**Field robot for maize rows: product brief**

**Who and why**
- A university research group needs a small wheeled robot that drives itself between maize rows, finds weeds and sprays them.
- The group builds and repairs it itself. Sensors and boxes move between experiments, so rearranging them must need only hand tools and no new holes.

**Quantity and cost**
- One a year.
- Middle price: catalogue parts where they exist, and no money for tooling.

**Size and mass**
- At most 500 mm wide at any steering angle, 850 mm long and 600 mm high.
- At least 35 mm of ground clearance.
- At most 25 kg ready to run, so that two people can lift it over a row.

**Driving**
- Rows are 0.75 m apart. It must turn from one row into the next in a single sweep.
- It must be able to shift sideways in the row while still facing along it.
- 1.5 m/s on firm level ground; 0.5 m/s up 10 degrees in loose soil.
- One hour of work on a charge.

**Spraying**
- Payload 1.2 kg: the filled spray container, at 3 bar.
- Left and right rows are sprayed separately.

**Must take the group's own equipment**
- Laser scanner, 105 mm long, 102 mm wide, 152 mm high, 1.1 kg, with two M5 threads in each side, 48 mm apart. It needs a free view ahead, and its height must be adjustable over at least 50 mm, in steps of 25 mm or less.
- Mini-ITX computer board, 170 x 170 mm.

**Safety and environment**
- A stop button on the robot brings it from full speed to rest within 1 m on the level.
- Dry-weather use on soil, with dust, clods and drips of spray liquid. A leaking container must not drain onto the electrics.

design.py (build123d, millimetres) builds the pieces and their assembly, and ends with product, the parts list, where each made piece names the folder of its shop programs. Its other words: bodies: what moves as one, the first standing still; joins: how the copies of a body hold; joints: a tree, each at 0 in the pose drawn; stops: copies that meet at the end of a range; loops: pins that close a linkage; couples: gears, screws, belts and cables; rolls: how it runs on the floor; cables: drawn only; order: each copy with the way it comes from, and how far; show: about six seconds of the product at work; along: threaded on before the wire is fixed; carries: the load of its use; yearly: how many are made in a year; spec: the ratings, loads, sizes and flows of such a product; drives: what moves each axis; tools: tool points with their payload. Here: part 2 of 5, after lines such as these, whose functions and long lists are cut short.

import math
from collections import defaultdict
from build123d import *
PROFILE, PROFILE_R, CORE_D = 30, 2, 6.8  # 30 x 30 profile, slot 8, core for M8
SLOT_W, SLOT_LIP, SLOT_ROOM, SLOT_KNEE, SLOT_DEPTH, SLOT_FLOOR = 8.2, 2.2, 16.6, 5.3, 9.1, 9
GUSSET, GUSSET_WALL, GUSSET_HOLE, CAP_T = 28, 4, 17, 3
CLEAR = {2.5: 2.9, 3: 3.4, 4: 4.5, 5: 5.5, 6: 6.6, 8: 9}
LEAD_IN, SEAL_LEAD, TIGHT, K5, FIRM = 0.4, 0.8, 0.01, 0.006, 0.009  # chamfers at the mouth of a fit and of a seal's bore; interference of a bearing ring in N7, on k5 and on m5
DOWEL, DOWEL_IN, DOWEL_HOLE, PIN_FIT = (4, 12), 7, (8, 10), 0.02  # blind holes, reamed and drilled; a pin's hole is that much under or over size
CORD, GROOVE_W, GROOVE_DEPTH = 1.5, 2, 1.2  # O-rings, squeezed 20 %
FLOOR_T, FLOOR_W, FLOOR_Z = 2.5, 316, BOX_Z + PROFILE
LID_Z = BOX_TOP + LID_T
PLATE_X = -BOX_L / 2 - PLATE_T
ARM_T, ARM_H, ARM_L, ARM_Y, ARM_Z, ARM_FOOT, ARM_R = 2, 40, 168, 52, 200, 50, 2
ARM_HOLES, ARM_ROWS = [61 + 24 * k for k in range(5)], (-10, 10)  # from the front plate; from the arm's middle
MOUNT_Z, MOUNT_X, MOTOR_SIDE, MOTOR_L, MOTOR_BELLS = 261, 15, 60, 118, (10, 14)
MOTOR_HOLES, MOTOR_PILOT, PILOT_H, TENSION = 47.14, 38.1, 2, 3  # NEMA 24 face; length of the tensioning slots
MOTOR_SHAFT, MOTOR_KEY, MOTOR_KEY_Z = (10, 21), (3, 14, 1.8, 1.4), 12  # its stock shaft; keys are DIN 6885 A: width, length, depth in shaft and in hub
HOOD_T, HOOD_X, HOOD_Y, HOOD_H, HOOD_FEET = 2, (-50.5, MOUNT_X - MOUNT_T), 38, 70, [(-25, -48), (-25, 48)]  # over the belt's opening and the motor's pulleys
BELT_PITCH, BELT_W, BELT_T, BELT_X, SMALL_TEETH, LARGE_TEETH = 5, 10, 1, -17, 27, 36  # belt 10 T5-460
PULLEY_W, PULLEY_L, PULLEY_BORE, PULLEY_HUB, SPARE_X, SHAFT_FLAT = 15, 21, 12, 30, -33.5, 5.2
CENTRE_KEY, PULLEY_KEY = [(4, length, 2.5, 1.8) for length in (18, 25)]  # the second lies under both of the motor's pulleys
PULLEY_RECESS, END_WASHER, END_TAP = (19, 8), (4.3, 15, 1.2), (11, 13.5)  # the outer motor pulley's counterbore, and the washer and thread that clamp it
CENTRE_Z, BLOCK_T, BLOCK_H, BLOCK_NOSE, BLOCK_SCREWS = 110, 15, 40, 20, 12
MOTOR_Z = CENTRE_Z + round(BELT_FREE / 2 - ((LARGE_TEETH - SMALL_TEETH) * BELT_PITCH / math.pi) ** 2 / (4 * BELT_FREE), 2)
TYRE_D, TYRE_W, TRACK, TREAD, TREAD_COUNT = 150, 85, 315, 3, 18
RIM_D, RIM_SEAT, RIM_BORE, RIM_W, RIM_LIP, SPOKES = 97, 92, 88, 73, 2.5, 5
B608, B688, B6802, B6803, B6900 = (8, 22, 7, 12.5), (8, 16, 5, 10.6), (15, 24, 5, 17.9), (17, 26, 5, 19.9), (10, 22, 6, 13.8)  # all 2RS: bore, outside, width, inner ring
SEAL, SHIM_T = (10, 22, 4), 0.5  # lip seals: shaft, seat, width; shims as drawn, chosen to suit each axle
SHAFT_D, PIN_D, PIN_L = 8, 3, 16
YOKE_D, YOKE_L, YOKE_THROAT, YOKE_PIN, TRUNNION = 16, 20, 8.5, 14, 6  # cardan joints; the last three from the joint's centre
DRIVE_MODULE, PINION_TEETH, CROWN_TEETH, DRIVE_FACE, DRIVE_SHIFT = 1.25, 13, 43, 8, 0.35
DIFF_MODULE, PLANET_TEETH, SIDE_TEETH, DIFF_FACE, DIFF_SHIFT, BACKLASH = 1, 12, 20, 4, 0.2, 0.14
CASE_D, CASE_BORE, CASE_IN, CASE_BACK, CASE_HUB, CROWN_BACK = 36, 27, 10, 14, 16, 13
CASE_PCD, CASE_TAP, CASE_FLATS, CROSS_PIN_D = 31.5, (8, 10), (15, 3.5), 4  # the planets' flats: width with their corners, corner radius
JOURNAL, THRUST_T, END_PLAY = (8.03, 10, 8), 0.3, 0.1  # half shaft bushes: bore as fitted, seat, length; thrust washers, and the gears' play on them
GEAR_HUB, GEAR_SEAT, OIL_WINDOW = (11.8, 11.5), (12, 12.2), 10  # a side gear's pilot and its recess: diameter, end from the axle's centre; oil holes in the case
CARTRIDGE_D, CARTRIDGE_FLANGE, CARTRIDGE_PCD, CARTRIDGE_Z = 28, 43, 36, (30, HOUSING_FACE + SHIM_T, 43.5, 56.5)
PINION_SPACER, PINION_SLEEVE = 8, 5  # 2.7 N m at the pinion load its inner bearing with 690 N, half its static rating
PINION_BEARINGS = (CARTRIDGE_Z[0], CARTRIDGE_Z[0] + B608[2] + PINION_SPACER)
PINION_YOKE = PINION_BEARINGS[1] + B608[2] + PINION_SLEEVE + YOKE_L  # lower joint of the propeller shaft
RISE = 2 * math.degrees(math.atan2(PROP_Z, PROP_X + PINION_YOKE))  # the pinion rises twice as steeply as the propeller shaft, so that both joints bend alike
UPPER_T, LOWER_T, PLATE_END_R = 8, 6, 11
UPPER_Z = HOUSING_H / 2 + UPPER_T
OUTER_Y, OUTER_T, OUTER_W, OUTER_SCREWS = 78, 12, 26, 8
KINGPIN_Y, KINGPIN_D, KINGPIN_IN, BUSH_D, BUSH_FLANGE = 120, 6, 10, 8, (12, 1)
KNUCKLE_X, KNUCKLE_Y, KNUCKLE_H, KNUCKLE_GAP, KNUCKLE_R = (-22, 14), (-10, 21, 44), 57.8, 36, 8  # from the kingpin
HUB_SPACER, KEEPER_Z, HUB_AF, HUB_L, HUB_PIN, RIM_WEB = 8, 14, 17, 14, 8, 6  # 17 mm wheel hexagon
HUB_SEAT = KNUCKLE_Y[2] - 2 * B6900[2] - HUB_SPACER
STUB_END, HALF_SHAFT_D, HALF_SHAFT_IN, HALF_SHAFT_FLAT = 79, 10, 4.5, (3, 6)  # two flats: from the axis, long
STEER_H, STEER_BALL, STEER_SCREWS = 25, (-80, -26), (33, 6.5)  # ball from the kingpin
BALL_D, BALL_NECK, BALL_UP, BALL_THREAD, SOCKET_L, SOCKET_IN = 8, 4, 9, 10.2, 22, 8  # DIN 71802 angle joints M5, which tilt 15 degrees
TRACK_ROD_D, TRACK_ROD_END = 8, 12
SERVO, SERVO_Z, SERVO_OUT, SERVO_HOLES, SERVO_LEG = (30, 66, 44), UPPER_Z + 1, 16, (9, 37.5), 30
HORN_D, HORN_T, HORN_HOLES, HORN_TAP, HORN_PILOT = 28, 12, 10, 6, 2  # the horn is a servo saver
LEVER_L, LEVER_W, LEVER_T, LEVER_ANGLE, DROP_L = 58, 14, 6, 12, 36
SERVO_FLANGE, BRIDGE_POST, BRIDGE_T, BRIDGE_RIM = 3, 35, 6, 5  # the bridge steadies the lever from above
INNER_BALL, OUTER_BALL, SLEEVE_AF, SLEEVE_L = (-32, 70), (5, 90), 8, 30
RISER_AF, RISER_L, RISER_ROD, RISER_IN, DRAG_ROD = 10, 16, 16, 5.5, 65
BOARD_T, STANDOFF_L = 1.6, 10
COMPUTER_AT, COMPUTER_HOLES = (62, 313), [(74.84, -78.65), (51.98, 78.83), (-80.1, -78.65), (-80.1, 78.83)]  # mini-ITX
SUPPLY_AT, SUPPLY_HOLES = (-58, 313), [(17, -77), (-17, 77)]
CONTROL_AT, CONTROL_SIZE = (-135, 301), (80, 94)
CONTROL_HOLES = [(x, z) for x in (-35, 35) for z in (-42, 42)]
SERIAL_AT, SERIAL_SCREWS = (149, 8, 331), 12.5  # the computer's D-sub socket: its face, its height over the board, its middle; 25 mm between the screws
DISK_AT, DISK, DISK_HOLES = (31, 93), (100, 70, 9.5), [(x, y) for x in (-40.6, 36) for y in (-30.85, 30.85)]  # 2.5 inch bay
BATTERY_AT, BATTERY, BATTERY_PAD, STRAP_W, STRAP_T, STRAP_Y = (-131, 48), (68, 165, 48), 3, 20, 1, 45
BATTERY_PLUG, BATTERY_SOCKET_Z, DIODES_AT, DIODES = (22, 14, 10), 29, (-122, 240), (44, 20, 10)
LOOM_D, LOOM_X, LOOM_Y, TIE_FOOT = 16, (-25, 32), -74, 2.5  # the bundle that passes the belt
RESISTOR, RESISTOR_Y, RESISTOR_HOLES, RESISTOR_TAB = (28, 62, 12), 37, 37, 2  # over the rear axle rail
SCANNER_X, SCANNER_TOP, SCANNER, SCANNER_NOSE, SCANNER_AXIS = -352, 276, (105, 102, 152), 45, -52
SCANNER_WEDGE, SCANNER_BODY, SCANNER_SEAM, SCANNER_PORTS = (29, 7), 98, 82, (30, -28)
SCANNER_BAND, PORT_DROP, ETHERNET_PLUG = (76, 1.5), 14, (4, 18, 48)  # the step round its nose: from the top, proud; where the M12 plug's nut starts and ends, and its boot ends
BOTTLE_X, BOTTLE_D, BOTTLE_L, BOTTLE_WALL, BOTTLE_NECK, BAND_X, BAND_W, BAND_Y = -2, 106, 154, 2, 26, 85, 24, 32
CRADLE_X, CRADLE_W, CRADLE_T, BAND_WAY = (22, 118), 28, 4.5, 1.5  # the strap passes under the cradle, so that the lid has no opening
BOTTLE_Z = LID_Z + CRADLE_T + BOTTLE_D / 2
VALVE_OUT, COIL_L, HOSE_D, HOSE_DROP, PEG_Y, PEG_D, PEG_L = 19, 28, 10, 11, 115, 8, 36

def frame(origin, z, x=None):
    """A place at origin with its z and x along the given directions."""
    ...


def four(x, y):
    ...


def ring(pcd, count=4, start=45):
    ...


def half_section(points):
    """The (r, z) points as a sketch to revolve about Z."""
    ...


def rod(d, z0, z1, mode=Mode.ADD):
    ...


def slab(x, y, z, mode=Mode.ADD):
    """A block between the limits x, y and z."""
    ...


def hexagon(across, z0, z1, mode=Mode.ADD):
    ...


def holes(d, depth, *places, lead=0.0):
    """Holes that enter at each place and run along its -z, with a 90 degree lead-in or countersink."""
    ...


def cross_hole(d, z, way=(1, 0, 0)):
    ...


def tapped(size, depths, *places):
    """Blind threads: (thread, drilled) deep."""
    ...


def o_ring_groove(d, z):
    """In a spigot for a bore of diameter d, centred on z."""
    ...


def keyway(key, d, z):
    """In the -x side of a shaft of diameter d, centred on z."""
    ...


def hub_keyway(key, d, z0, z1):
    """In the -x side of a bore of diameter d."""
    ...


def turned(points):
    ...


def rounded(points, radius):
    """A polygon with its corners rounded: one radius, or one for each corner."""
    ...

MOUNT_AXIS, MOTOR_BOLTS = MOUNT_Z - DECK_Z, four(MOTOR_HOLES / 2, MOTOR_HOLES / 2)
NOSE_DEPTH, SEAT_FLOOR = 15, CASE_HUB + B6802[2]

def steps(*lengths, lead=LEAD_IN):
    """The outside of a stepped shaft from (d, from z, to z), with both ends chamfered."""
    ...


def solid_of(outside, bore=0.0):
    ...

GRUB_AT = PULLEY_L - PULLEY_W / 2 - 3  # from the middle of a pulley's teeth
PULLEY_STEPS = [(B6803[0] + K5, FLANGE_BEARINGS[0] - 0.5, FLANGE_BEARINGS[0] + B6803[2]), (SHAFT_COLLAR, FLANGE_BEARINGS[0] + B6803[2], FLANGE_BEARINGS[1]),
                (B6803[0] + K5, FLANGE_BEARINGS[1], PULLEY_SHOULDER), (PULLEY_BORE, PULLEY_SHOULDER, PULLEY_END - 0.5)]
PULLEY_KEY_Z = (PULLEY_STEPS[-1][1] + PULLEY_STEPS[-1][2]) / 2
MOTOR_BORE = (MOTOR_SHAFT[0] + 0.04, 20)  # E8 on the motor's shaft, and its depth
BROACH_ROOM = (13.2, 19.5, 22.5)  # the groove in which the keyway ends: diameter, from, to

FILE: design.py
def make_pulley_shaft():
    """Slides on the motor's shaft and key, and is measured from the motor's face. The belt's 180 N load its bearings with 340 and 160 N."""
    mouth, end = PULLEY_STEPS[0][1], PULLEY_STEPS[-1][2]
    with BuildPart() as shaft:
        revolve(solid_of(steps(*PULLEY_STEPS)), Axis.Z)
        holes(*MOTOR_BORE, frame((0, 0, mouth), (0, 0, -1)), lead=LEAD_IN)
        rod(*BROACH_ROOM, Mode.SUBTRACT)
        hub_keyway(MOTOR_KEY, MOTOR_SHAFT[0], mouth, BROACH_ROOM[1])
        keyway(PULLEY_KEY, PULLEY_BORE, PULLEY_KEY_Z)
        tapped(4, END_TAP, Pos(0, 0, end))
    return shaft.part


HALF_SHAFT_END, HALF_SHAFT_BODY = KINGPIN_Y - YOKE_THROAT - 0.5, (SEAT_FLOOR + 0.5, OUTER_Y + OUTER_T / 2 - B688[2])
HALF_SHAFT_OUTLINE = steps((SHAFT_D, HALF_SHAFT_IN, HALF_SHAFT_BODY[0]), (HALF_SHAFT_D - SEAL_LEAD, HALF_SHAFT_BODY[0], HALF_SHAFT_BODY[0] + 0.1),  # a cone leads the seal's lip on
                           (HALF_SHAFT_D, HALF_SHAFT_BODY[0] + 1.2, HALF_SHAFT_BODY[1]), (SHAFT_D + K5, HALF_SHAFT_BODY[1], HALF_SHAFT_END))


def make_half_shaft():
    with BuildPart() as shaft:
        revolve(solid_of(HALF_SHAFT_OUTLINE), Axis.Z)
        for side in (-1, 1):
            slab((side * HALF_SHAFT_FLAT[0], side * SHAFT_D), (-SHAFT_D, SHAFT_D), (0, HALF_SHAFT_IN + HALF_SHAFT_FLAT[1]), Mode.SUBTRACT)
        cross_hole(PIN_D, KINGPIN_Y - YOKE_PIN)
    return shaft.part


HUB_END = KNUCKLE_Y[2] + HUB_L
STUB_THREAD, STUB_PINS = HUB_END + 4, (YOKE_PIN, KNUCKLE_Y[2] + HUB_PIN)
STUB_STEPS = [(SHAFT_D, YOKE_THROAT + 0.5, YOKE_L), (13, YOKE_L, HUB_SEAT), (B6900[0], HUB_SEAT, HUB_END + 1), (8, HUB_END + 1, STUB_THREAD), (10, STUB_THREAD, STUB_END)]


def make_stub_axle():
    """Measured from the kingpin."""
    with BuildPart() as axle:
        revolve(solid_of(steps(*STUB_STEPS, lead=1)), Axis.Z)
        for z in STUB_PINS:
            cross_hole(PIN_D, z, (0, 1, 0))
    return axle.part


HUB_BOSS, HUB_BORE = (13.5, 2), 10.02


def hub_outline():
    with BuildSketch() as outline:
        RegularPolygon(HUB_AF / 2, 6, major_radius=False)
        fillet(outline.vertices(), 1)
    return outline.sketch


def make_wheel_hub():
    with BuildPart() as hub:
        extrude(Plane.XY.offset(HUB_BOSS[1]) * hub_outline(), HUB_L - HUB_BOSS[1])
        rod(HUB_BOSS[0], 0, HUB_BOSS[1])
        holes(HUB_BORE, HUB_L, Pos(0, 0, HUB_L))
        cross_hole(PIN_D, HUB_PIN, (0, 1, 0))
    return hub.part


RINGS = {  # outside, bore, length
    "Hub spacer": (13.5, 10.1, HUB_SPACER),
    "Knuckle spacer": (21.9, 19, HUB_SPACER),
    "Pinion spacer": (12, 8.1, PINION_SPACER),
    "Pinion sleeve": (SEAL[0], SHAFT_D - TIGHT, PINION_SLEEVE),
}


def spacer(outside, bore, length):
    with BuildPart() as piece:
        revolve(solid_of(steps((outside, 0, length), lead=0.2), bore), Axis.Z)
    return piece.part


def make_hub_spacer():
    return spacer(*RINGS["Hub spacer"])


def make_knuckle_spacer():
    return spacer(*RINGS["Knuckle spacer"])


def make_pinion_spacer():
    return spacer(*RINGS["Pinion spacer"])


def make_pinion_sleeve():
    """The lip seal runs on it."""
    return spacer(*RINGS["Pinion sleeve"])


BUSH_STEPS = [(BUSH_FLANGE[0], -BUSH_FLANGE[1], 0), (BUSH_D + 0.03, 0, LOWER_T)]
BUSH_BORE = KINGPIN_D + 0.08  # pressing it in closes it by 0.02


def make_kingpin_bush():
    with BuildPart() as bush:
        revolve(solid_of(steps(*BUSH_STEPS, lead=0.3), BUSH_BORE), Axis.Z)
    return bush.part


CASE_SHOULDER = CASE_HUB - SHIM_T  # the shims between it and the bearings set the crown wheel's backlash
CASE_STEPS = [(CASE_D, -CASE_IN, CASE_BACK), (B6802[3] - 0.4, CASE_BACK, CASE_SHOULDER), (B6802[0] + K5, CASE_SHOULDER, SEAT_FLOOR)]
CASE_MOUTH, CASE_PIN_HOLE = frame((0, 0, -CASE_IN), (0, 0, -1)), CROSS_PIN_D - 0.03


def planet_room():
    """Gives the planets' thrust washers flat seats."""
    with BuildSketch() as room:
        RectangleRounded(CASE_BORE, *CASE_FLATS)
    return room.sketch


def make_diff_case():
    """Open toward -z, where the crown wheel closes it. Two windows dip into the housing's oil, and let it in to the gears, washers and pin."""
    with BuildPart() as case:
        revolve(solid_of(steps(*CASE_STEPS), JOURNAL[1]), Axis.Z)
        holes(CASE_BORE, 2 * CASE_IN, CASE_MOUTH)
        extrude(planet_room(), CASE_IN, both=True, mode=Mode.SUBTRACT)
        rod(GEAR_SEAT[0], CASE_IN, GEAR_SEAT[1], Mode.SUBTRACT)
        cross_hole(CASE_PIN_HOLE, 0)
        cross_hole(OIL_WINDOW, 0, (0, 1, 0))
        tapped(2.5, CASE_TAP, *[CASE_MOUTH * Pos(x, y) for x, y in ring(CASE_PCD)])
    return case.part


CARTRIDGE_STEPS = [(CARTRIDGE_D - 0.04, *CARTRIDGE_Z[:2]), (CARTRIDGE_FLANGE, *CARTRIDGE_Z[1:3]), (CARTRIDGE_D, *CARTRIDGE_Z[2:])]
CARTRIDGE_WAY, CARTRIDGE_GROOVE = 19, 35
CARTRIDGE_SEATS = (B608[2], CARTRIDGE_Z[3] - PINION_BEARINGS[1] + END_PLAY)  # depths from the gear's end and from the yoke's


def make_pinion_cartridge():
    """Both outer rings slide up to the shoulder between them; the inner rings are pressed on the pinion."""
    with BuildPart() as cartridge:
        revolve(solid_of(steps(*CARTRIDGE_STEPS), CARTRIDGE_WAY), Axis.Z)
        o_ring_groove(CARTRIDGE_D, CARTRIDGE_GROOVE)
        for depth, mouth in zip(CARTRIDGE_SEATS, (frame((0, 0, CARTRIDGE_Z[0]), (0, 0, -1)), Pos(0, 0, CARTRIDGE_Z[3]))):
            holes(B608[1], depth, mouth, lead=LEAD_IN)
        holes(CLEAR[3], CARTRIDGE_Z[2] - CARTRIDGE_Z[1], *[Pos(x, y, CARTRIDGE_Z[2]) for x, y in ring(CARTRIDGE_PCD)])
    return cartridge.part


def make_link_sleeve():
    with BuildPart() as sleeve:
        hexagon(SLEEVE_AF, -SLEEVE_L / 2, SLEEVE_L / 2)
        holes(5, SLEEVE_L, Pos(0, 0, SLEEVE_L / 2))
    return sleeve.part


TRACK_ROD_HALF = KINGPIN_Y + STEER_BALL[1] - SOCKET_L + SOCKET_IN
TRACK_ROD_BODY, TRACK_ROD_NECK = TRACK_ROD_HALF - TRACK_ROD_END - 2, 3.8
TRACK_ROD_TIP = [(TRACK_ROD_NECK, TRACK_ROD_BODY, TRACK_ROD_BODY + 2), (5, TRACK_ROD_BODY + 2, TRACK_ROD_HALF)]
TRACK_ROD_OUTLINE = steps(*[(d, -z1, -z0) for d, z0, z1 in reversed(TRACK_ROD_TIP)], (TRACK_ROD_D, -TRACK_ROD_BODY, TRACK_ROD_BODY), *TRACK_ROD_TIP, lead=0.6)


def make_track_rod():
    with BuildPart() as piece:
        revolve(solid_of(TRACK_ROD_OUTLINE), Axis.Z)
    return piece.part


def make_ball_riser():
    """Lifts a ball into line with its link."""
    with BuildPart() as riser:
        hexagon(RISER_AF, 0, RISER_L)
        holes(5, RISER_L, Pos(0, 0, RISER_L))
    return riser.part


DROP_TAP = (12.5, 15)


def make_drop_post():
    with BuildPart() as post:
        hexagon(SLEEVE_AF, 0, DROP_L)
        tapped(5, DROP_TAP, Pos(0, 0, DROP_L), frame((0, 0, 0), (0, 0, -1)))
    return post.part


PEG_STEPS, PEG_TAP = [(12, 0, 3), (PEG_D, 3, PEG_L)], (10, 13)


def make_clip_peg():
    """Insulates the parked supply clips from each other and from the frame."""
    with BuildPart() as peg:
        revolve(solid_of(steps(*PEG_STEPS)), Axis.Z)
        tapped(4, PEG_TAP, frame((0, 0, 0), (0, 0, -1)))
    return peg.part


# ================================================================ printed pieces and circuit board
RIM_HUB = KINGPIN_Y + HUB_END - TRACK / 2  # the hub's end, from the wheel's middle plane


def make_rim():
    w, lip, seat, bore, web = RIM_W / 2, RIM_D / 2, RIM_SEAT / 2, RIM_BORE / 2, RIM_HUB + RIM_WEB
    with BuildPart() as rim:
        spoke = [Vector(bore + 1, -1.8), Vector(bore + 1, 1.8), Vector(8, 0).rotate(Axis.Z, 180 / SPOKES)]
        star = [tuple(p.rotate(Axis.Z, 360 * k / SPOKES))[:2] for k in range(SPOKES) for p in spoke]
        extrude(rounded(star, [0, 0, 17] * SPOKES), w, dir=(0, 0, 1))
        rod(26, 0, w)
        revolve(half_section([(0, RIM_HUB - 10), (14, RIM_HUB - 10), (24, RIM_HUB - 1), (seat, w - 10), (seat, w - 1.5), (30, w - 3.5), (12, web), (0, web)]), Axis.Z, mode=Mode.INTERSECT)
        barrel = [(bore, -w), (lip, -w), (lip, RIM_LIP - w), (seat, RIM_LIP - w), (seat, w - RIM_LIP), (lip, w - RIM_LIP), (lip, w), (bore, w)]
        revolve(Plane.XZ * rounded(barrel, [1, 1, 0, 0, 0, 0, 1.5, 1.5]), Axis.Z)
        hexagon(HUB_AF + 0.3, 0, RIM_HUB, Mode.SUBTRACT)  # 17 mm wheel hexagon
        holes(10.4, RIM_WEB, Pos(0, 0, web))
        with BuildSketch(Plane.XY.offset(web - 1)):
            with PolarLocations(15, SPOKES):
                SlotOverall(7, 3.6)
        extrude(amount=6, mode=Mode.SUBTRACT)
    return rim.part


def make_bottle_cradle():
    """Lies on the lid at z = 0, with the robot's x and y."""
    with BuildPart() as cradle:
        with BuildSketch():
            with Locations((sum(CRADLE_X) / 2, 0)):
                RectangleRounded(CRADLE_X[1] - CRADLE_X[0], CRADLE_W, 4)
        extrude(amount=2 * CRADLE_T)
        slab((BAND_X - BAND_W / 2, BAND_X + BAND_W / 2), (-BAND_Y, BAND_Y), (BAND_WAY, CRADLE_T))  # ears that spread the strap
        fillet(cradle.edges().filter_by(Axis.X).filter_by(lambda edge: abs(edge.center().Y) > BAND_Y - 1), 1)
        slab((BAND_X - BAND_W / 2 - 1, BAND_X + BAND_W / 2 + 1), (-BAND_Y, BAND_Y), (0, BAND_WAY), Mode.SUBTRACT)
        with Locations(frame((0, 0, BOTTLE_Z - LID_Z), (1, 0, 0))):
            rod(BOTTLE_D, *CRADLE_X, Mode.SUBTRACT)
    return cradle.part


def make_belt_hood():
    """Stands on the floor at z = 0, with the robot's x and y; the motor mount closes its open end."""
    (front, rear), (foot_x, foot_y) = HOOD_X, HOOD_FEET[1]
    with BuildPart() as hood:
        slab((front, rear), (-HOOD_Y, HOOD_Y), (0, HOOD_H))
        slab((foot_x - 7, foot_x + 7), (-foot_y - 7, foot_y + 7), (0, HOOD_T))
        slab((front + HOOD_T, rear), (HOOD_T - HOOD_Y, HOOD_Y - HOOD_T), (0, HOOD_H - HOOD_T), Mode.SUBTRACT)
        holes(CLEAR[5], HOOD_T, *[Pos(x, y, HOOD_T) for x, y in HOOD_FEET])
    return hood.part


def make_controller():
    with BuildPart() as board:
        with BuildSketch():
            Rectangle(*CONTROL_SIZE)
            with Locations(*CONTROL_HOLES):
                Circle(1.6, mode=Mode.SUBTRACT)
        extrude(amount=BOARD_T)
    return board.part


# ================================================================ standard parts
NUTS = {4: (7, 3.2), 5: (8, 4.7), 6: (10, 5.2), 8: (13, 6.8), 10: (16, 8.4)}
WASHERS = {5: (5.3, 10, 1), 6: (6.4, 12, 1.6), 8: (8.4, 16, 1.6), 10: (10.5, 20, 2), "side gear": (12.1, 18, THRUST_T), "planet": (4.1, 8, THRUST_T),
           "pulley": END_WASHER, "shim": (B6802[0] + 0.1, CASE_STEPS[1][0], SHIM_T)}
KEYS = {2.5: (2, 1.5), 3: (2.5, 2), 4: (3, 2.5), 5: (4, 3), 6: (5, 4), 8: (6, 5)}  # hexagon sockets: cap head, flat or button head


def shank(d, length):
    return [(0, -length), (d / 2 - min(0.12 * d, 0.6), -length), (d / 2, min(0.12 * d, 0.6) - length)]


def make_cap_screw(d, length):
    head = {2.5: 4.5, 3: 5.5, 4: 7, 5: 8.5}[d] / 2
    with BuildPart() as screw:
        revolve(half_section([*shank(d, length), (d / 2, 0), (head, 0), (head, 0.9 * d), (0.9 * head, d), (0, d)]), Axis.Z)
        hexagon(KEYS[d][0], 0.45 * d, d, Mode.SUBTRACT)
    return screw.part


def make_button_screw(d, length):
    head, h = {3: 5.7, 4: 7.6, 5: 9.5, 6: 10.5, 8: 14}[d] / 2, 0.55 * d
    with BuildPart() as screw:
        with BuildSketch(Plane.XZ):
            with BuildLine():
                Polyline((0.42 * head, h), (0, h), *shank(d, length), (d / 2, 0), (head, 0), (head, 0.15 * h))
                ThreePointArc((head, 0.15 * h), (0.76 * head, 0.66 * h), (0.42 * head, h))
            make_face()
        revolve(axis=Axis.Z)
        hexagon(KEYS[d][1], 0.4 * h, h, Mode.SUBTRACT)
    return screw.part


def make_pan_screw(d, length):
    head, h = 0.95 * d, 0.74 * d
    with BuildPart() as screw:
        with BuildSketch(Plane.XZ):
            with BuildLine():
                Polyline((0.6 * head, h), (0, h), *shank(d, length), (d / 2, 0), (head, 0), (head, 0.42 * h))
                ThreePointArc((head, 0.42 * h), (0.84 * head, 0.77 * h), (0.6 * head, h))
            make_face()
        revolve(axis=Axis.Z)
        for plane in (Plane.XZ, Plane.YZ):  # cross recess
            with BuildSketch(plane):
                Polygon((-d / 2, h), (-0.12 * d, 0.3 * h), (0.12 * d, 0.3 * h), (d / 2, h), align=None)
            extrude(amount=0.1 * d, both=True, mode=Mode.SUBTRACT)
    return screw.part


def make_sunk_screw(d, length):
    with BuildPart() as screw:
        revolve(half_section([*shank(d, length), (d / 2, -0.62 * d), (1.12 * d, 0), (0, 0)]), Axis.Z)
        hexagon(KEYS[d][1], -0.44 * d, 0, Mode.SUBTRACT)
    return screw.part


def make_hex_bolt(d, length):
    with BuildPart() as bolt:
        revolve(half_section([*shank(d, length), (d / 2, 0), (0, 0)]), Axis.Z)
        hexagon(NUTS[d][0], 0, {5: 3.5, 6: 4}[d])
    return bolt.part


def make_set_screw(d, length):
    with BuildPart() as screw:
        revolve(half_section([*shank(d, length), (d / 2, 0), (0, 0)]), Axis.Z)
        hexagon(d / 2, -0.6 * d, 0, Mode.SUBTRACT)
    return screw.part


def make_nut(d, height=None, collar=0.0):
    across, h = NUTS[d][0], height or NUTS[d][1]
    edge = 0.06 * across
    with BuildPart() as nut:
        revolve(half_section([(d / 2, 0), (across / 2, 0), (0.6 * across, edge * 1.3), (0.6 * across, h - edge * 1.3), (across / 2, h), (d / 2, h)]), Axis.Z)
        hexagon(across, 0, h, Mode.INTERSECT)
        if collar:
            revolve(half_section([(d / 2, h), (0.47 * across, h), (0.4 * across, h + collar), (d / 2, h + collar)]), Axis.Z)
    return nut.part


def make_washer(d):
    bore, outside, t = WASHERS[d]
    return turned([(bore / 2, 0), (outside / 2, 0), (outside / 2, t), (bore / 2, t)])


def make_threaded_rod(d, length):
    return turned([*shank(d, length), (d / 2, 0), (0, 0)])


def make_pin(d, length):
    return turned([(0, 0), *steps((d, 0, length), lead=0.1 * d), (0, length)])


def make_kingpin(length):
    """A dowel with a thread in its outer end, to draw it by."""
    with BuildPart() as pin:
        add(make_pin(KINGPIN_D, length))
        holes(4, 6, Pos(0, 0, length))
    return pin.part


def make_key(size):
    width, length = size[:2]
    with BuildPart() as key:
        with BuildSketch():
            SlotOverall(length, width)
        extrude(amount=width)
    return key.part


def make_o_ring(bore):
    with BuildPart() as o_ring:
        Torus((bore + CORD) / 2, CORD / 2)
    return o_ring.part


def make_lip_seal():
    """Open to the oil on z = 0; lip and rubber skin are drawn as they are before fitting."""
    r, outside, w = SEAL[0] / 2, SEAL[1] / 2 + 0.05, SEAL[2]
    return turned([(outside - 1.2, 0), (outside - 0.4, 0), (outside, 0.6), (outside, w), (r + 0.8, w), (r - 0.15, 1.3), (r + 0.5, 0.6), (r + 2, 0.6),
                   (r + 2, w - 1.2), (outside - 1.2, w - 1.2)])


def make_journal_bush():
    return spacer(JOURNAL[1] + 0.03, JOURNAL[0], JOURNAL[2])


def make_spring_pin(d, length):
    """As fitted; it springs open to 0.3 more."""
    with BuildPart() as pin:
        revolve(solid_of(steps((d, 0, length), lead=0.3), 0.6 * d), Axis.Z)
        slab((0, d), (-0.15, 0.15), (0, length), Mode.SUBTRACT)
    return pin.part


def make_inner_ring(size):
    bore, _, width, land = size
    return turned([(bore / 2, 0), (land / 2, 0), (land / 2, width), (bore / 2, width)])


def make_outer_ring(size):
    _, outside, width, land = size
    return turned([(land / 2 + 0.05, 0), *steps((outside, 0, width), lead=0.3), (land / 2 + 0.05, width)])


def make_standoff(d, across, length, stud=0.0):
    """Hexagon spacer on z = 0: tapped through, or with a stud below and a blind thread above."""
    with BuildPart() as standoff:
        hexagon(across, 0, length)
        if stud:
            rod(d, -stud, 0)
        holes(d, 8.5 if stud else length, Pos(0, 0, length))
    return standoff.part


def make_slot_nut(d):
    """Hammer nut for slot 8; z = 0 is the profile's face, and x runs along the slot."""
    with BuildPart() as nut:
        revolve(half_section([(d / 2, -0.5), (3.9, -0.5), (3.9, -SLOT_LIP), (7.9, -SLOT_LIP), (7.9, -5), (5.8, -7.2), (d / 2, -7.2)]), Axis.Z)
        Box(7.9, 20, 20, mode=Mode.INTERSECT)
    return nut.part


def make_sliding_nut():
    """For slot 8."""
    side = [(7, -SLOT_LIP), (7, -5.6), (4.8, -7.8)]
    with BuildPart() as nut:
        extrude(Plane.YZ * rounded(side + [(-y, z) for y, z in reversed(side)], 0), 10, both=True)
        holes(8, SLOT_DEPTH, Pos())
    return nut.part


def make_end_cap(holed=False):
    with BuildPart() as cap:
        with BuildSketch():
            RectangleRounded(PROFILE, PROFILE, PROFILE_R)
        extrude(amount=CAP_T)
        fillet(cap.edges().group_by(Axis.Z)[-1], 1)
        if holed:
            holes(CLEAR[8], CAP_T, Pos(0, 0, CAP_T))
        else:
            revolve(half_section([*shank(CORE_D + 0.08, 4.5), (CORE_D / 2 + 0.04, 0), (0, 0)]), Axis.Z)
    return cap.part


GUSSET_SLOPE = frame(((GUSSET + 3) / 2, 0, (GUSSET + 3) / 2), (1, 0, 1), (0, 1, 0))  # the middle of its open face
GUSSET_PEGS = [Pos(x, 0) for x in (-11.5, 11.5)]


def make_gusset():
    """Sits in the corner between the planes x = 0 and z = 0."""
    with BuildPart() as gusset:
        with BuildSketch(Plane.XZ):
            Polygon((0, 0), (GUSSET, 0), (GUSSET, 3), (3, GUSSET), (0, GUSSET), align=None)
        extrude(amount=GUSSET / 2, both=True)
        slab((GUSSET_WALL, GUSSET), (-9, 9), (GUSSET_WALL, GUSSET), Mode.SUBTRACT)
        holes(CLEAR[6], GUSSET_WALL, Pos(GUSSET_HOLE, 0, GUSSET_WALL), frame((GUSSET_WALL, 0, GUSSET_HOLE), (1, 0, 0)))
        holes(3, 6, *[GUSSET_SLOPE * peg for peg in GUSSET_PEGS])
    return gusset.part


def make_gusset_cover():
    with BuildPart() as cover:
        slab((-GUSSET / 2, GUSSET / 2), (-20, 20), (0, 2))
        fillet(cover.edges().group_by(Axis.Z)[-1], 1)
        with Locations(*GUSSET_PEGS):
            rod(3.08, -4, 0)
    return cover.part


def make_ball_stud():
    with BuildPart() as stud:
        Sphere(BALL_D / 2)
        rod(BALL_NECK, 2.5 - BALL_UP, 0)
        hexagon(7, -BALL_UP, 2.5 - BALL_UP)
        rod(5, -BALL_UP - BALL_THREAD, -BALL_UP)
    return stud.part


def make_ball_socket():
    """Open toward -z, with its threaded shank along x."""
    with BuildPart() as socket:
        Sphere(6.4)
        slab((-7, 7), (-7, 7), (-7, -BALL_D / 2), Mode.SUBTRACT)
        with Locations(frame((0, 0, 0), (1, 0, 0), (0, 0, 1))):
            with Locations((0, 0, 8)):
                Cone(2.2, 4, 7)
            rod(8, 11.5, SOCKET_L)
        for side in (-1, 1):  # spanner flats
            slab((SOCKET_L - 6, SOCKET_L), (side * 3.5, side * 5), (-4, 4), Mode.SUBTRACT)
        Sphere(BALL_D / 2 + 0.04, mode=Mode.SUBTRACT)
        holes(6.4, BALL_D, Pos())  # the stud's neck meets this mouth at 15 degrees
        holes(5, BALL_THREAD, frame((SOCKET_L, 0, 0), (1, 0, 0)))
    return socket.part

# ================================================================ bought drive parts
def fork(length, neck=YOKE_D):
    """A cardan fork toward -z from the joint's centre, with its trunnion holes along x."""
    with BuildPart() as piece:
        revolve(half_section([(0, 4), (YOKE_D / 2, 4), (YOKE_D / 2, 2 - length), (neck / 2, 1.5 - length), (neck / 2, -length), (0, -length)]), Axis.Z)
        slab((-4.8, 4.8), (-9, 9), (-YOKE_THROAT, 5), Mode.SUBTRACT)
        with BuildSketch(Plane.YZ):
            with Locations((0, 5 - YOKE_THROAT)):
                Rectangle(20, 10)
                Rectangle(20, 20, align=(Align.CENTER, Align.MIN))
            with Locations((0, -10)):
                SlotCenterToCenter(20, 6.8, rotation=90, mode=Mode.SUBTRACT)
        extrude(amount=YOKE_D, both=True, mode=Mode.SUBTRACT)
        cross_hole(4.05, 0)
    return piece.part


def make_yoke():
    with BuildPart() as yoke:
        add(fork(YOKE_L, 10.5))
        holes(SHAFT_D, YOKE_L - YOKE_THROAT, frame((0, 0, -YOKE_L), (0, 0, -1)), lead=0.3)
        cross_hole(PIN_D, -YOKE_PIN)
    return yoke.part


def make_cross():
    with BuildPart() as cross:
        Cylinder(4.7, 5)
        Cylinder(2, 15, rotation=(0, 90, 0))
        Cylinder(2, 15, rotation=(90, 0, 0))
    return cross.part


PROP_SQUARE, PROP_SLEEVE, PROP_SPLINE, PLUNGE = 7, 26, 27, 2.5  # the slide only takes up the setting of the axle


def make_prop_sleeve():
    with BuildPart() as sleeve:
        add(fork(11, 13))
        rod(13, -PROP_SLEEVE, -11)
        slab(*[(-PROP_SQUARE / 2 - 0.03, PROP_SQUARE / 2 + 0.03)] * 2, (-PROP_SLEEVE, -10), Mode.SUBTRACT)
    return sleeve.part


def make_prop_spline():
    with BuildPart() as spline:
        add(fork(11, 13))
        slab(*[(-PROP_SQUARE / 2, PROP_SQUARE / 2)] * 2, (-PROP_SPLINE, -11))
    return spline.part


def bevel(module, teeth, mate, face, shift, back):
    """A straight bevel gear with its apex at the origin and a tooth toward x. back: the (r, z) outline from the root at the heel, round to the axis at the back."""
    cone, angle = math.atan2(teeth, mate), math.radians(20)
    reach, pitch = module * math.hypot(teeth, mate) / 2, module * teeth / 2 / math.cos(cone)
    base, root, tip, toe = pitch * math.cos(angle), pitch - (1.25 - shift) * module, pitch + (1 + shift) * module, 1 - face / reach
    along, out = Vector(math.sin(cone), 0, math.cos(cone)), Vector(math.cos(cone), 0, -math.sin(cone))

    def flank(r, side):
        pressure = math.acos(min(base / r, 1))
        half = (module * (math.pi / 2 + 2 * shift * math.tan(angle)) - BACKLASH / 2) / 2 / pitch + math.tan(angle) - angle - math.tan(pressure) + pressure
        return r * math.cos(half) - pitch, side * r * math.sin(half)

    start = max(base, root)
    with BuildSketch() as tooth:
        with BuildLine():
            for side in (-1, 1):
                ThreePointArc(*[flank(r, side) for r in (start, (start + tip) / 2, tip)])
            Line(flank(tip, -1), flank(tip, 1))
            Polyline(flank(start, -1), flank(root - 0.4, -1), flank(root - 0.4, 1), flank(start, 1))
        make_face()
    heel = along * (reach + 0.2) + out * (root - pitch)
    nose = (along * reach + out * (root - pitch)) * (toe - 0.01)
    with BuildPart() as one:
        loft([Plane(along * reach * f, out, along) * scale(tooth.sketch, f, about=(0, 0, 0), mode=Mode.PRIVATE) for f in (toe, 1)], ruled=True)
    with BuildPart() as gear:
        revolve(half_section([(0, nose.Z + 0.5), (nose.X - 0.5, nose.Z + 0.5), (nose.X, nose.Z), (heel.X, heel.Z), *back]), Axis.Z)
        with PolarLocations(0, teeth):
            add(one.part)
    return gear.part


def make_crown_wheel():
    shoulder, seat, end = CASE_STEPS[1][0] / 2, CASE_STEPS[2][0] / 2, CASE_STEPS[2][2]
    with BuildPart() as crown:
        add(bevel(DRIVE_MODULE, CROWN_TEETH, PINION_TEETH, DRIVE_FACE, -DRIVE_SHIFT,
                  [(26, CROWN_BACK), (shoulder, CROWN_BACK), (shoulder, CASE_SHOULDER), (seat, CASE_SHOULDER), (seat, end - LEAD_IN), (seat - LEAD_IN, end), (0, end)]),
            rotation=(0, 0, RISE - 90))
        rod(CASE_D + 0.05, 0, CASE_IN, Mode.SUBTRACT)
        rod(GEAR_SEAT[0], CASE_IN, GEAR_SEAT[1], Mode.SUBTRACT)
        holes(JOURNAL[1], 20, Pos(0, 0, end))
        holes(CLEAR[2.5], 5, *[Pos(x, y, CROWN_BACK) for x, y in ring(CASE_PCD)])
    return crown.part


def make_pinion():
    end, seat, r = PINION_YOKE - YOKE_THROAT - 0.5, (SHAFT_D + FIRM) / 2, SHAFT_D / 2  # seat m5, for reversing shocks
    shaft = [(seat, CARTRIDGE_Z[0]), (seat, PINION_YOKE - YOKE_L), (r, PINION_YOKE - YOKE_L), (r, end - LEAD_IN), (r - LEAD_IN, end), (0, end)]
    with BuildPart() as pinion:
        add(bevel(DRIVE_MODULE, PINION_TEETH, CROWN_TEETH, DRIVE_FACE, DRIVE_SHIFT, [(5.6, 29), (5.6, CARTRIDGE_Z[0]), *shaft]))
        cross_hole(PIN_D, PINION_YOKE - YOKE_PIN, (0, 1, 0))
    return pinion.part


def make_side_gear():
    """Its pilot carries the thrust washer, and keeps both on the axis until the half shaft comes."""
    back, r, end = CASE_IN - THRUST_T - END_PLAY, GEAR_HUB[0] / 2, GEAR_HUB[1]
    with BuildPart() as gear:
        add(bevel(DIFF_MODULE, SIDE_TEETH, PLANET_TEETH, DIFF_FACE, -DIFF_SHIFT, [(WASHERS["side gear"][1] / 2, back), (r, back), (r, end - LEAD_IN), (r - LEAD_IN, end), (0, end)]))
        with BuildSketch():
            Circle(SHAFT_D / 2 + 0.01)
            Rectangle(2 * HALF_SHAFT_FLAT[0] + 0.04, 2 * SHAFT_D, mode=Mode.INTERSECT)
        extrude(amount=CASE_IN, mode=Mode.SUBTRACT)
        holes(SHAFT_D + 0.02, end - CASE_IN, Pos(0, 0, end), lead=LEAD_IN)
    return gear.part


def make_planet_gear():
    back = CASE_BORE / 2 - THRUST_T - END_PLAY
    with BuildPart() as gear:
        add(bevel(DIFF_MODULE, PLANET_TEETH, SIDE_TEETH, DIFF_FACE, DIFF_SHIFT, [(4, back), (0, back)]))
        holes(CROSS_PIN_D + 0.05, back, Pos(0, 0, back))
    return gear.part


def pulley_tip(teeth):
    return (teeth * BELT_PITCH / math.pi - 0.85) / 2


def keyed_pulley(teeth, length):
    """The teeth are centred on z = 0 and the hub points to +z."""
    tip, w = pulley_tip(teeth), PULLEY_W / 2
    with BuildPart() as pulley:
        with BuildSketch():
            Circle(tip)
            with PolarLocations(tip, teeth):
                Polygon((0.3, -1.6), (0.3, 1.6), (-1.3, 0.85), (-1.3, -0.85), align=None, mode=Mode.SUBTRACT)
        extrude(amount=w - 1, both=True)
        for side in (-1, 1):
            rod(2 * tip + 5.5, side * (w - 1), side * w)
        rod(PULLEY_HUB, w, length - w)
        holes(PULLEY_BORE, length, Pos(0, 0, length - w), lead=LEAD_IN)
        hub_keyway(CENTRE_KEY, PULLEY_BORE, -w, length - w)
    return pulley.part


def make_pulley(teeth):
    with BuildPart() as pulley:
        add(keyed_pulley(teeth, PULLEY_L))
        holes(4, PULLEY_HUB / 2, frame((PULLEY_HUB / 2 + 1, 0, GRUB_AT), (1, 0, 0)))
    return pulley.part


def make_small_motor_pulley():
    """Its short hub spaces the large one."""
    return keyed_pulley(SMALL_TEETH, BELT_X - SPARE_X)


def make_large_motor_pulley():
    with BuildPart() as pulley:
        add(keyed_pulley(LARGE_TEETH, PULLEY_L))
        holes(*PULLEY_RECESS, Pos(0, 0, PULLEY_L - PULLEY_W / 2), lead=LEAD_IN)
    return pulley.part


def band(circles, gap=0.0):
    """What a taut band encloses round two circles (y, r) on the y axis."""
    (y0, r0), (y1, r1) = [(y, r + gap) for y, r in circles]
    sin = (r0 - r1) / (y1 - y0)
    cos = math.sqrt(1 - sin * sin)
    with BuildSketch() as outline:
        with BuildLine():
            ThreePointArc((-r0 * cos, y0 + r0 * sin), (0, y0 - r0), (r0 * cos, y0 + r0 * sin))
            ThreePointArc((-r1 * cos, y1 + r1 * sin), (0, y1 + r1), (r1 * cos, y1 + r1 * sin))
            for side in (-1, 1):
                Line((side * r0 * cos, y0 + r0 * sin), (side * r1 * cos, y1 + r1 * sin))
        make_face()
    return outline.sketch


def make_belt():
    """The teeth that lie in the pulleys are left out."""
    span, low, high = MOTOR_Z - CENTRE_Z, pulley_tip(LARGE_TEETH), pulley_tip(SMALL_TEETH)
    lean = math.degrees(math.asin((low - high) / span))
    with BuildPart() as belt:
        with BuildSketch():
            add(band([(0, low), (span, high)], BELT_T))
            add(band([(0, low), (span, high)], 0.02), mode=Mode.SUBTRACT)
            for side in (-1, 1):
                with Locations(*[Rot(0, 0, side * lean) * Pos(side * low, y) for y in range(13, round(span) - 10, BELT_PITCH)]):
                    Polygon((side * 0.3, -1.4), (side * 0.3, 1.4), (-side * 1.2, 0.9), (-side * 1.2, -0.9), align=None)
        extrude(amount=BELT_W / 2, both=True)
    return belt.part


def motor_section(z0, inset, corner):
    with BuildSketch(Plane.XY.offset(z0)) as section:
        Rectangle(MOTOR_SIDE - 2 * inset, MOTOR_SIDE - 2 * inset)
        chamfer(section.vertices(), corner)
    return section.sketch


def make_motor():
    """End bells and the driver's cover. The face is z = 0 and the body lies behind it; x is up."""
    s, (front, rear) = MOTOR_SIDE / 2, MOTOR_BELLS
    with BuildPart() as motor:
        slab((s - 0.7, s + 6), (-24, 24), (-MOTOR_L, -front))
        chamfer(motor.edges().filter_by(Axis.Z).group_by(Axis.X)[-1], 5)
        for z0, length, inset in ((-front, front, 0), (-MOTOR_L, rear / 2, 0), (rear / 2 - MOTOR_L, rear / 2, 0.7)):
            extrude(motor_section(z0, inset, 3), length)
        for x, y in four(MOTOR_HOLES / 2 - 2, s):  # notches at the flange's corners
            slab((x - 4, x + 4), (y - 2.5, y + 2.5), (-front + 2, -2), Mode.SUBTRACT)
        rod(MOTOR_PILOT, 0, PILOT_H)
        with Locations(frame((s + 6, 0, -77), (1, 0, 0))):  # M12 signal socket
            rod(12, 0, 6)
            rod(16, 6, 15)
        slab((6, 20), (-14, 14), (-MOTOR_L - 9, -MOTOR_L))  # supply plug
        rod(MOTOR_SHAFT[0] + 0.1, -front, PILOT_H, Mode.SUBTRACT)
        rod(18.1, -front, -1.9, Mode.SUBTRACT)
        holes(5, front, *[Pos(x, y) for x, y in MOTOR_BOLTS])
    return motor.part


def make_motor_stack():
    with BuildPart() as stack:
        extrude(motor_section(MOTOR_BELLS[1] - MOTOR_L, 0.7, 7), MOTOR_L - sum(MOTOR_BELLS))
    return stack.part


def make_motor_shaft():
    with BuildPart() as shaft:
        revolve(solid_of(steps((18, 0.1 - MOTOR_BELLS[0], -2), (MOTOR_SHAFT[0], -2, MOTOR_SHAFT[1]))), Axis.Z)
        keyway(MOTOR_KEY, MOTOR_SHAFT[0], MOTOR_KEY_Z)
    return shaft.part


def make_servo():
    """Stands on z = 0, with its output toward -y."""
    w, l, h = SERVO
    flange = UPPER_Z + SERVO_LEG - SERVO_Z
    with BuildPart() as servo:
        slab((-w / 2, w / 2), (-l / 2, l / 2), (0, h))
        fillet(servo.edges(), 2)
        slab((-w / 2 + 1, w / 2 - 1), (-l / 2 - 8.5, l / 2 + 8.5), (flange, flange + SERVO_FLANGE))
        holes(CLEAR[4], SERVO_FLANGE, *[Pos(x, y, flange + SERVO_FLANGE) for x, y in four(*SERVO_HOLES)])
        with Locations((0, -SERVO_OUT, h)):
            rod(8.1, -12, 0, Mode.SUBTRACT)
            rod(14.1, -12.1, -5.9, Mode.SUBTRACT)
    return servo.part


def make_servo_horn():
    """Output shaft and servo saver: a slit spring ring holds the upper half to the lower."""
    top = 1 + HORN_T
    with BuildPart() as horn:
        revolve(solid_of(steps((14, -12, -6), (8, -6, 1), (HORN_D - 2, 1, 2), (HORN_D, 2, top - 2), (HORN_D - 2, top - 2, top))), Axis.Z)
        slab((-HORN_D / 2, 1 - HORN_D / 2), (-1.5, 1.5), (2, top - 2), Mode.SUBTRACT)
        holes(KINGPIN_D + PIN_FIT, HORN_PILOT + 1, Pos(0, 0, top))
        holes(3, HORN_TAP, *[Pos(x, y, top) for x, y in ring(2 * HORN_HOLES)])
    return horn.part


def tyre_section():
    r, w, seat, bead = TYRE_D / 2 - TREAD, TYRE_W / 2, RIM_SEAT / 2 + 0.05, RIM_W / 2 - RIM_LIP - 0.05
    side = [(r, 12), (r - 4.5, w + 0.6), (RIM_D / 2 + 4, w - 1), (RIM_D / 2 + 0.3, bead + 2.5), (RIM_D / 2 + 0.3, bead), (seat, bead)]
    radii = [0, 11, 5, 0, 0, 0]
    return Plane.XZ * rounded(side + [(x, -z) for x, z in reversed(side)], radii + radii[::-1])


LUGS = [  # one half of the tread's arrow pattern: degrees round, top's radius, across, lean; outline (round, across)
    (0, 74.45, 5.5, 0, [(-9, -4.7), (-1, -4.7), (8, 0.5), (9, 5.5), (2, 3.5)]),
    (-3, 74.4, 13, 4, [(-7, -5.5), (-1, -4.5), (6, 1), (6, 4.5), (-2, 1)]),
    (7, 73.9, 18, 8, [(-5, -5), (1, -4), (5, 4), (0, 5)]),
    (-1.5, 73.2, 22.5, 8, [(-6, -5), (2, -2), (6, 5), (-1, 4)]),
    (8, 72.3, 29, 9, [(-4.5, -3), (2.5, -3.5), (4.5, 3.5), (-2.5, 3.5)]),
    (-1.5, 69.3, 37, 35, [(-5, -6), (5, -5), (7, 0), (4, 6), (-6, 6), (-3.5, 0)]),
]


def make_tyre():
    with BuildPart() as lugs:
        for side in (-1, 1):
            for angle, r, z, lean, outline in LUGS:
                top = Rot(0, 0, angle + 1.5 * side + 5) * Pos(r, 0, side * z) * Rot(0, -side * lean, 0) * frame((0, 0, 0), (1, 0, 0), (0, 1, 0))
                extrude(top * rounded([(u, side * v) for u, v in outline], 0), -5.5)
    with BuildPart() as tyre:
        revolve(tyre_section(), Axis.Z)
        with Locations(*[(0, 0, side * (TYRE_W / 2 - 1.6)) for side in (-1, 1)]):  # the rib that guards the rim
            Torus(RIM_D / 2 + 6, 1.6)
        with PolarLocations(0, TREAD_COUNT):
            add(lugs.part, clean=False)
        add(make_tyre_foam(), clean=False, mode=Mode.SUBTRACT)
    return tyre.part


def make_tyre_foam():
    r, w, seat = TYRE_D / 2 - TREAD - 5, RIM_W / 2 - 6, RIM_SEAT / 2 + 0.05
    with BuildPart() as foam:
        revolve(Plane.XZ * rounded([(seat, -w), (r, -w), (r, w), (seat, w)], [0, 8, 8, 0]), Axis.Z)
    return foam.part


# ================================================================ bought sensors, boards and switchgear
def scanner_plan(inset=0.0, proud=0.0):
    """The scanner from above; its back is at x = 0."""
    length, w = SCANNER[0] + proud - inset, SCANNER[1] / 2 - inset
    return rounded([(-inset, -w), (-inset, w), (-length, w), (-length, -w)], [r - inset for r in (3, 3, SCANNER_NOSE, SCANNER_NOSE)])


def scanner_wedge():
    with BuildPart() as wedge:
        with BuildSketch(Plane.XZ):
            Polygon((0, 0), (0, -SCANNER_WEDGE[0]), (-SCANNER[0], -SCANNER_WEDGE[1]), (-SCANNER[0], 0), align=None)
        extrude(amount=SCANNER[1], both=True)
    return wedge.part


SCANNER_THREADS = [(PLATE_X - ARM_HOLES[k] - SCANNER_X, ARM_Z - SCANNER_TOP) for k in (2, 4)]
SCANNER_PLUGS = [(-16, y, d) for y, d in ((-27, 16), (-9.5, 12), (6, 12), (25, 17))]
SCANNER_SCREWS, MIRROR_MOTOR = [(-75, y) for y in (-39, 39)], (28, 18)


def make_scanner_base():
    with BuildPart() as base:
        extrude(scanner_plan(), -SCANNER_WEDGE[0], dir=(0, 0, 1))
        add(scanner_wedge(), mode=Mode.INTERSECT)
        slab((-29, -3), (-38, 38), (-3, 0), Mode.SUBTRACT)
        holes(8, 3, *[Pos(x, y) for x, y in SCANNER_SCREWS])
        holes(8, 12, Pos(-6, -45), Pos(-6, 45))
    return base.part


def make_scanner_housing():
    with BuildPart() as housing:
        extrude(scanner_plan(), -SCANNER_BAND[0], dir=(0, 0, 1))
        extrude(Pos(0, 0, -SCANNER_BAND[0]) * scanner_plan(proud=SCANNER_BAND[1]), SCANNER_BAND[0] - SCANNER_BODY, dir=(0, 0, 1))
        fillet(housing.edges().group_by(Axis.Z)[0], 4 - 1.5)
        add(scanner_wedge(), mode=Mode.SUBTRACT)
        with BuildSketch(Plane.XY.offset(-SCANNER_SEAM)) as seam:
            add(scanner_plan(proud=SCANNER_BAND[1]))
            add(scanner_plan(0.6, SCANNER_BAND[1]), mode=Mode.SUBTRACT)
        extrude(seam.sketch, -1, mode=Mode.SUBTRACT)
        slab((-SCANNER[0], 0.8 - SCANNER[0]), (-16, 16), (-72, -42), Mode.SUBTRACT)  # display window
        holes(5, 9, *[frame((x, side * SCANNER[1] / 2, z), (0, side, 0)) for x, z in SCANNER_THREADS for side in (-1, 1)])  # M5 side threads
        with Locations((SCANNER_AXIS, 0, -SCANNER_BODY)):
            rod(MIRROR_MOTOR[0] + 0.04, 0, MIRROR_MOTOR[1], Mode.SUBTRACT)
    return housing.part


def make_scanner_motor():
    with BuildPart() as stator:
        rod(MIRROR_MOTOR[0], 0, MIRROR_MOTOR[1])
        rod(8.1, 0, 14, Mode.SUBTRACT)
        rod(16.1, 5.9, 14.1, Mode.SUBTRACT)
    return stator.part


def make_scanner_rotor():
    return turned([(0, -12), (4, -12), (4, 6), (8, 6), (8, 14), (0, 14)])


def make_scanner_hood():
    h = SCANNER[2] - SCANNER_BODY
    with BuildPart() as hood:
        revolve(half_section([(32, 0), (34, 0), (44.5, 15 - h), (46, 14 - h), (46, 3 - h), (43, -h), (0, -h), (0, 12 - h), (42.5, 12 - h), (42.5, 15 - h)]), Axis.Z)
    return hood.part


def make_scanner_mirror():
    with BuildPart() as mirror_head:
        rod(30, -36, -4)
        split(bisect_by=Plane((0, 0, -20), z_dir=(1, 0, 1)))
        rod(8.05, -12, -4, Mode.SUBTRACT)
    return mirror_head.part


def make_scanner_plug(d):
    with BuildPart() as plug:
        rod(d, 0, 3)
        fillet(plug.edges().sort_by(Axis.Z)[-1], 1.5)
        slab((-d / 3, d / 3), (-0.8, 0.8), (1.8, 3), Mode.SUBTRACT)
    return plug.part


def make_scanner_gland():
    with BuildPart() as gland:
        hexagon(16, 0, 4)
        rod(13, 4, 8)
        hexagon(16, 8, 16)
        revolve(half_section([(0, 16), (7.5, 16), (5.5, 20), (0, 20)]), Axis.Z)
    return gland.part


def make_scanner_socket():
    with BuildPart() as socket:
        hexagon(14, 0, 3)
        rod(12, 3, 13)
    return socket.part


def make_ethernet_nut():
    """The coupling nut of the M12 plug, measured from the scanner's back."""
    start, end, _ = ETHERNET_PLUG
    with BuildPart() as nut:
        revolve(solid_of(steps((14.5, start, end), lead=0.8)), Axis.Z)
        with PolarLocations(7.4, 18):
            rod(1, start + 4, end, Mode.SUBTRACT)
        holes(12, 13 - start, frame((0, 0, start), (0, 0, -1)))
    return nut.part


def make_ethernet_boot():
    _, start, end = ETHERNET_PLUG
    with BuildPart() as boot:
        revolve(solid_of(steps((14, start, end - 12), (10, end - 9, end), lead=0.8)), Axis.Z)
    return boot.part


def make_camera():
    """Its back lies on z = 0, with the fixing thread at the origin."""
    with BuildPart() as camera:
        with BuildSketch():
            with Locations((2, 0)):
                RectangleRounded(64, 24, 8)
        extrude(amount=14)
        fillet(camera.edges().group_by(Axis.Z)[-1], 3)
        with Locations((20, 0, 14)):
            rod(20, -3, 6)
            rod(12, 4.5, 6, Mode.SUBTRACT)
        holes(4, 8, frame((0, 0, 0), (0, 0, -1)))
    return camera.part


def card(size, spots):
    with BuildPart() as board:
        with BuildSketch():
            Rectangle(*size)
            with Locations(*spots):
                Circle(1.6, mode=Mode.SUBTRACT)
        extrude(amount=BOARD_T)
    return board.part


def on_panel(spots):
    """Seen from inside the box, the robot's x runs to the left."""
    return [(-x, z) for x, z in spots]


COOLER_AT, COOLER_PINS = Pos(2, 38, BOARD_T), [Pos(x, y) for x, y in ring(36)]
SERIAL_SOCKET = frame((COMPUTER_AT[0] - SERIAL_AT[0], SERIAL_AT[2] - COMPUTER_AT[1], BOARD_T + SERIAL_AT[1]), (-1, 0, 0), (0, 1, 0))
SERIAL_THREADS, SERIAL_HOOD = [SERIAL_SOCKET * Pos(x, 0) for x in (-SERIAL_SCREWS, SERIAL_SCREWS)], (24, 46)  # the hood's shoulders and its end


def make_computer():
    with BuildPart() as computer:
        add(card((170, 170), on_panel(COMPUTER_HOLES)))
        holes(4, BOARD_T, *[COOLER_AT * pin for pin in COOLER_PINS])
        for x in (52, 61):  # memory modules
            slab((x - 3, x + 3), (-66, 72), (BOARD_T, 9))
            slab((x - 1.5, x + 1.5), (-62, 68), (9, 32))
        slab((72, 82), (-68, -16), (BOARD_T, 24))  # ATX plug
        for y0, y1, h in ((-70, -42, 30), (-36, -4, 16), (2, 34, 30), (40, 70, 24)):  # rear sockets
            slab((-87, -66), (y0, y1), (BOARD_T, h))
        holes(3, 6, *SERIAL_THREADS)
        slab((-48, -12), (-66, -30), (BOARD_T, 16))  # chipset heat sink
        with Locations(*[(x, -22) for x in range(-2, 40, 10)]):
            rod(8, BOARD_T, 12)
    return computer.part


def make_serial_plug():
    """The hood of a nine-pin D-sub plug; its face is z = 0."""
    shoulder, end = SERIAL_HOOD
    side = [(16, 0), (16, shoulder), (8.5, shoulder), (8.5, end - 10)]
    with BuildPart() as hood:
        extrude(Plane.XZ * rounded(side + [(-x, z) for x, z in reversed(side)], [0, 1, 0, 3, 3, 0, 1, 0]), 7.5, both=True)
        rod(10, end - 10, end)
        with Locations(*[(0, 0, z) for z in (end - 6, end - 3)]):  # ribs of the cord guard
            Torus(5.2, 0.7, mode=Mode.SUBTRACT)
        holes(CLEAR[3], shoulder, *[Pos(x, 0, shoulder) for x in (-SERIAL_SCREWS, SERIAL_SCREWS)])
    return hood.part


def make_serial_screw():
    """A thumbscrew, with its shoulder on z = 0."""
    with BuildPart() as screw:
        revolve(solid_of(steps((3, -SERIAL_HOOD[0] - 5, 0), (6, 0, 16))), Axis.Z)
        slab((-3, 3), (-0.4, 0.4), (14.5, 16), Mode.SUBTRACT)
    return screw.part


def make_cooler():
    with BuildPart() as cooler:
        with BuildSketch():
            Circle(22)
            with PolarLocations(31, 48):
                Rectangle(22, 1.4)
        extrude(amount=22)
        with Locations(*COOLER_PINS):
            rod(4, -3, 0)
        rod(34, 22, 42)  # fan hub
        with BuildSketch(Plane.XY.offset(25)):
            with PolarLocations(27, 7):
                Rectangle(26, 2, rotation=30)
        extrude(amount=15)
        with PolarLocations(0, 4, 45):  # the fan's frame
            slab((15, 43), (-2, 2), (41, 43))
            slab((41, 43), (-2, 2), (20, 43))
    return cooler.part


def make_supply_board():
    with BuildPart() as supply:
        add(card((44, 164), on_panel(SUPPLY_HOLES)))
        slab((-20, 10), (60, 71), (BOARD_T, 22))  # ATX plug
        slab((-10, 21), (-81, -73), (BOARD_T, 12))  # input terminals
        with Locations(*[(x, y) for x in (-12, 0, 12) for y in (46, 33)], (4, 2), (15, 2), (-12, -36), (-4, -48), (8, -50)):
            rod(9, BOARD_T, 14)
        for x, y in ((-10, 16), (0, -20), (13, -20), (6, -66)):
            slab((x - 5.5, x + 5.5), (y - 5.5, y + 5.5), (BOARD_T, 9))
    return supply.part


def make_disk():
    with BuildPart() as disk:
        with BuildSketch():
            RectangleRounded(*DISK[:2], 2)
        extrude(amount=DISK[2])
        slab((DISK[0] / 2, DISK[0] / 2 + 12), (-22, 22), (1, 7))  # SATA plugs
        holes(3, 5, *[frame((x, y, 0), (0, 0, -1)) for x, y in DISK_HOLES])
        holes(2.5, 2, *[frame((x, math.copysign(DISK[1] / 2, y), 3), (0, y, 0)) for x, y in DISK_HOLES])  # side threads
        with BuildSketch(Plane.XY.offset(DISK[2])) as rim:  # round the cover
            Rectangle(*DISK[:2])
            RectangleRounded(DISK[0] - 2, DISK[1] - 2, 2, mode=Mode.SUBTRACT)
        extrude(rim.sketch, -1.5, mode=Mode.SUBTRACT)
    return disk.part


def make_radio():
    with BuildPart() as radio:
        with BuildSketch(Plane.XZ):
            with Locations((0, 54)):
                RectangleRounded(27, 76, 9)
        extrude(amount=6, both=True)
        fillet(radio.edges().filter_by(Plane.XZ), 2)
        slab((-6, 6), (-2.5, 2.5), (6, 18))
        rod(34, 0, 7)
    return radio.part


def make_block(size, r):
    """A potted or wrapped unit, standing on z = 0."""
    with BuildPart() as unit:
        Box(*size, align=(Align.CENTER, Align.CENTER, Align.MIN))
        fillet(unit.edges(), r)
    return unit.part


def make_battery_plug():
    """Keyed by its two cut corners; it stands on the battery's end along z."""
    with BuildPart() as plug:
        with BuildSketch() as section:
            Rectangle(BATTERY_PLUG[0], BATTERY_PLUG[2])
            chamfer(section.vertices().group_by(Axis.X)[-1], 3)
        extrude(amount=BATTERY_PLUG[1])
    return plug.part


def make_harness_plug(size):
    """The wires run along z; the latch lies on +y."""
    with BuildPart() as plug:
        add(make_block(size, 1))
        slab((-size[0] / 2 - 1, size[0] / 2 + 1), (-size[1] / 2, size[1] / 2), (size[2] - 4, size[2] - 2))
        slab((-3, 3), (0, size[1] / 2 + 2), (size[2] / 2, size[2] - 2))
    return plug.part


def make_tie_mount(d):
    """An adhesive foot with a tie drawn tight round a cable that runs along x."""
    with BuildPart() as mount:
        slab((-7, 7), (-7, 7), (-d / 2 - TIE_FOOT, -d / 2 - 0.5))
        with Locations(frame((0, 0, 0), (1, 0, 0))):
            rod(d + 2.4, -2, 2)
            rod(d, -2, 2, Mode.SUBTRACT)
    return mount.part


def make_relay():
    with BuildPart() as relay:
        slab((-8, 8), (-8, 10), (0, 2))
        slab((-14, 14), (10, 38), (0, 28))
        slab((-12, 12), (38, 52), (2, 26))  # socket
        holes(CLEAR[5], 2, Pos(0, 0, 2))
    return relay.part


def make_brake_resistor():
    with BuildPart() as resistor:
        add(make_block(RESISTOR, 1.5))
        slab((-8, 8), (-RESISTOR_HOLES - 5, RESISTOR_HOLES + 5), (0, RESISTOR_TAB))
        holes(CLEAR[4], RESISTOR_TAB, *[Pos(0, y, RESISTOR_TAB) for y in (-RESISTOR_HOLES, RESISTOR_HOLES)])
    return resistor.part


def make_panel_unit(hole, front, behind):
    """A one-hole switch or fuse holder. The panel's face is z = 0; front lists its steps (d, from z, to z), and behind is its depth behind the face."""
    with BuildPart() as unit:
        revolve(solid_of(steps((hole - 0.2, -behind, 0), *front)), Axis.Z)
    return unit.part


def make_ring_nut(hole):
    with BuildPart() as nut:
        hexagon(hole + 5, 0, 3)
        rod(hole - 0.2, 0, 3, Mode.SUBTRACT)
    return nut.part


def loop(outline, t, width):
    """A closed strap of thickness t round the outline."""
    with BuildPart() as strap:
        with BuildSketch():
            add(offset(outline, t, mode=Mode.PRIVATE))
            add(outline, mode=Mode.SUBTRACT)
        extrude(amount=width / 2, both=True)
    return strap.part


def make_battery_strap():
    w, h = BATTERY[0] / 2, BATTERY[2] + BATTERY_PAD
    return loop(rounded([(-w, -FLOOR_T), (w, -FLOOR_T), (w, h), (-w, h)], [0.3, 0.3, 3, 3]), STRAP_T, STRAP_W)


def make_supply_clip():
    """A battery clip that hangs by its jaws at the origin."""
    with BuildPart() as clip:
        with BuildSketch():
            add(rounded([(-7, 10), (7, 10), (11, -35), (15, -105), (5, -105), (0, -52), (-5, -105), (-15, -105), (-11, -35)], [3, 3, 9, 4, 4, 0.5, 4, 4, 9]))
        extrude(amount=7, both=True)
        fillet(clip.edges().filter_by(Plane.XY), 2)
        rod(PEG_D, -7, 7, Mode.SUBTRACT)
        slab((-1.5, 1.5), (0, 10), (-7, 7), Mode.SUBTRACT)
        with Locations((0, -40)):
            rod(6, -7.8, 7.8)
    return clip.part


# ================================================================ bought sprayer parts
def bottle_section(inset):
    r, end, neck = BOTTLE_D / 2 - inset, BOTTLE_L - inset, BOTTLE_NECK / 2 - inset
    return Plane.XZ * rounded([(0, -16), (neck, -16), (neck, inset), (r, inset + 3), (r, end), (0, end)], [0, 0, 0, 24 - inset, 38 - inset, 0])
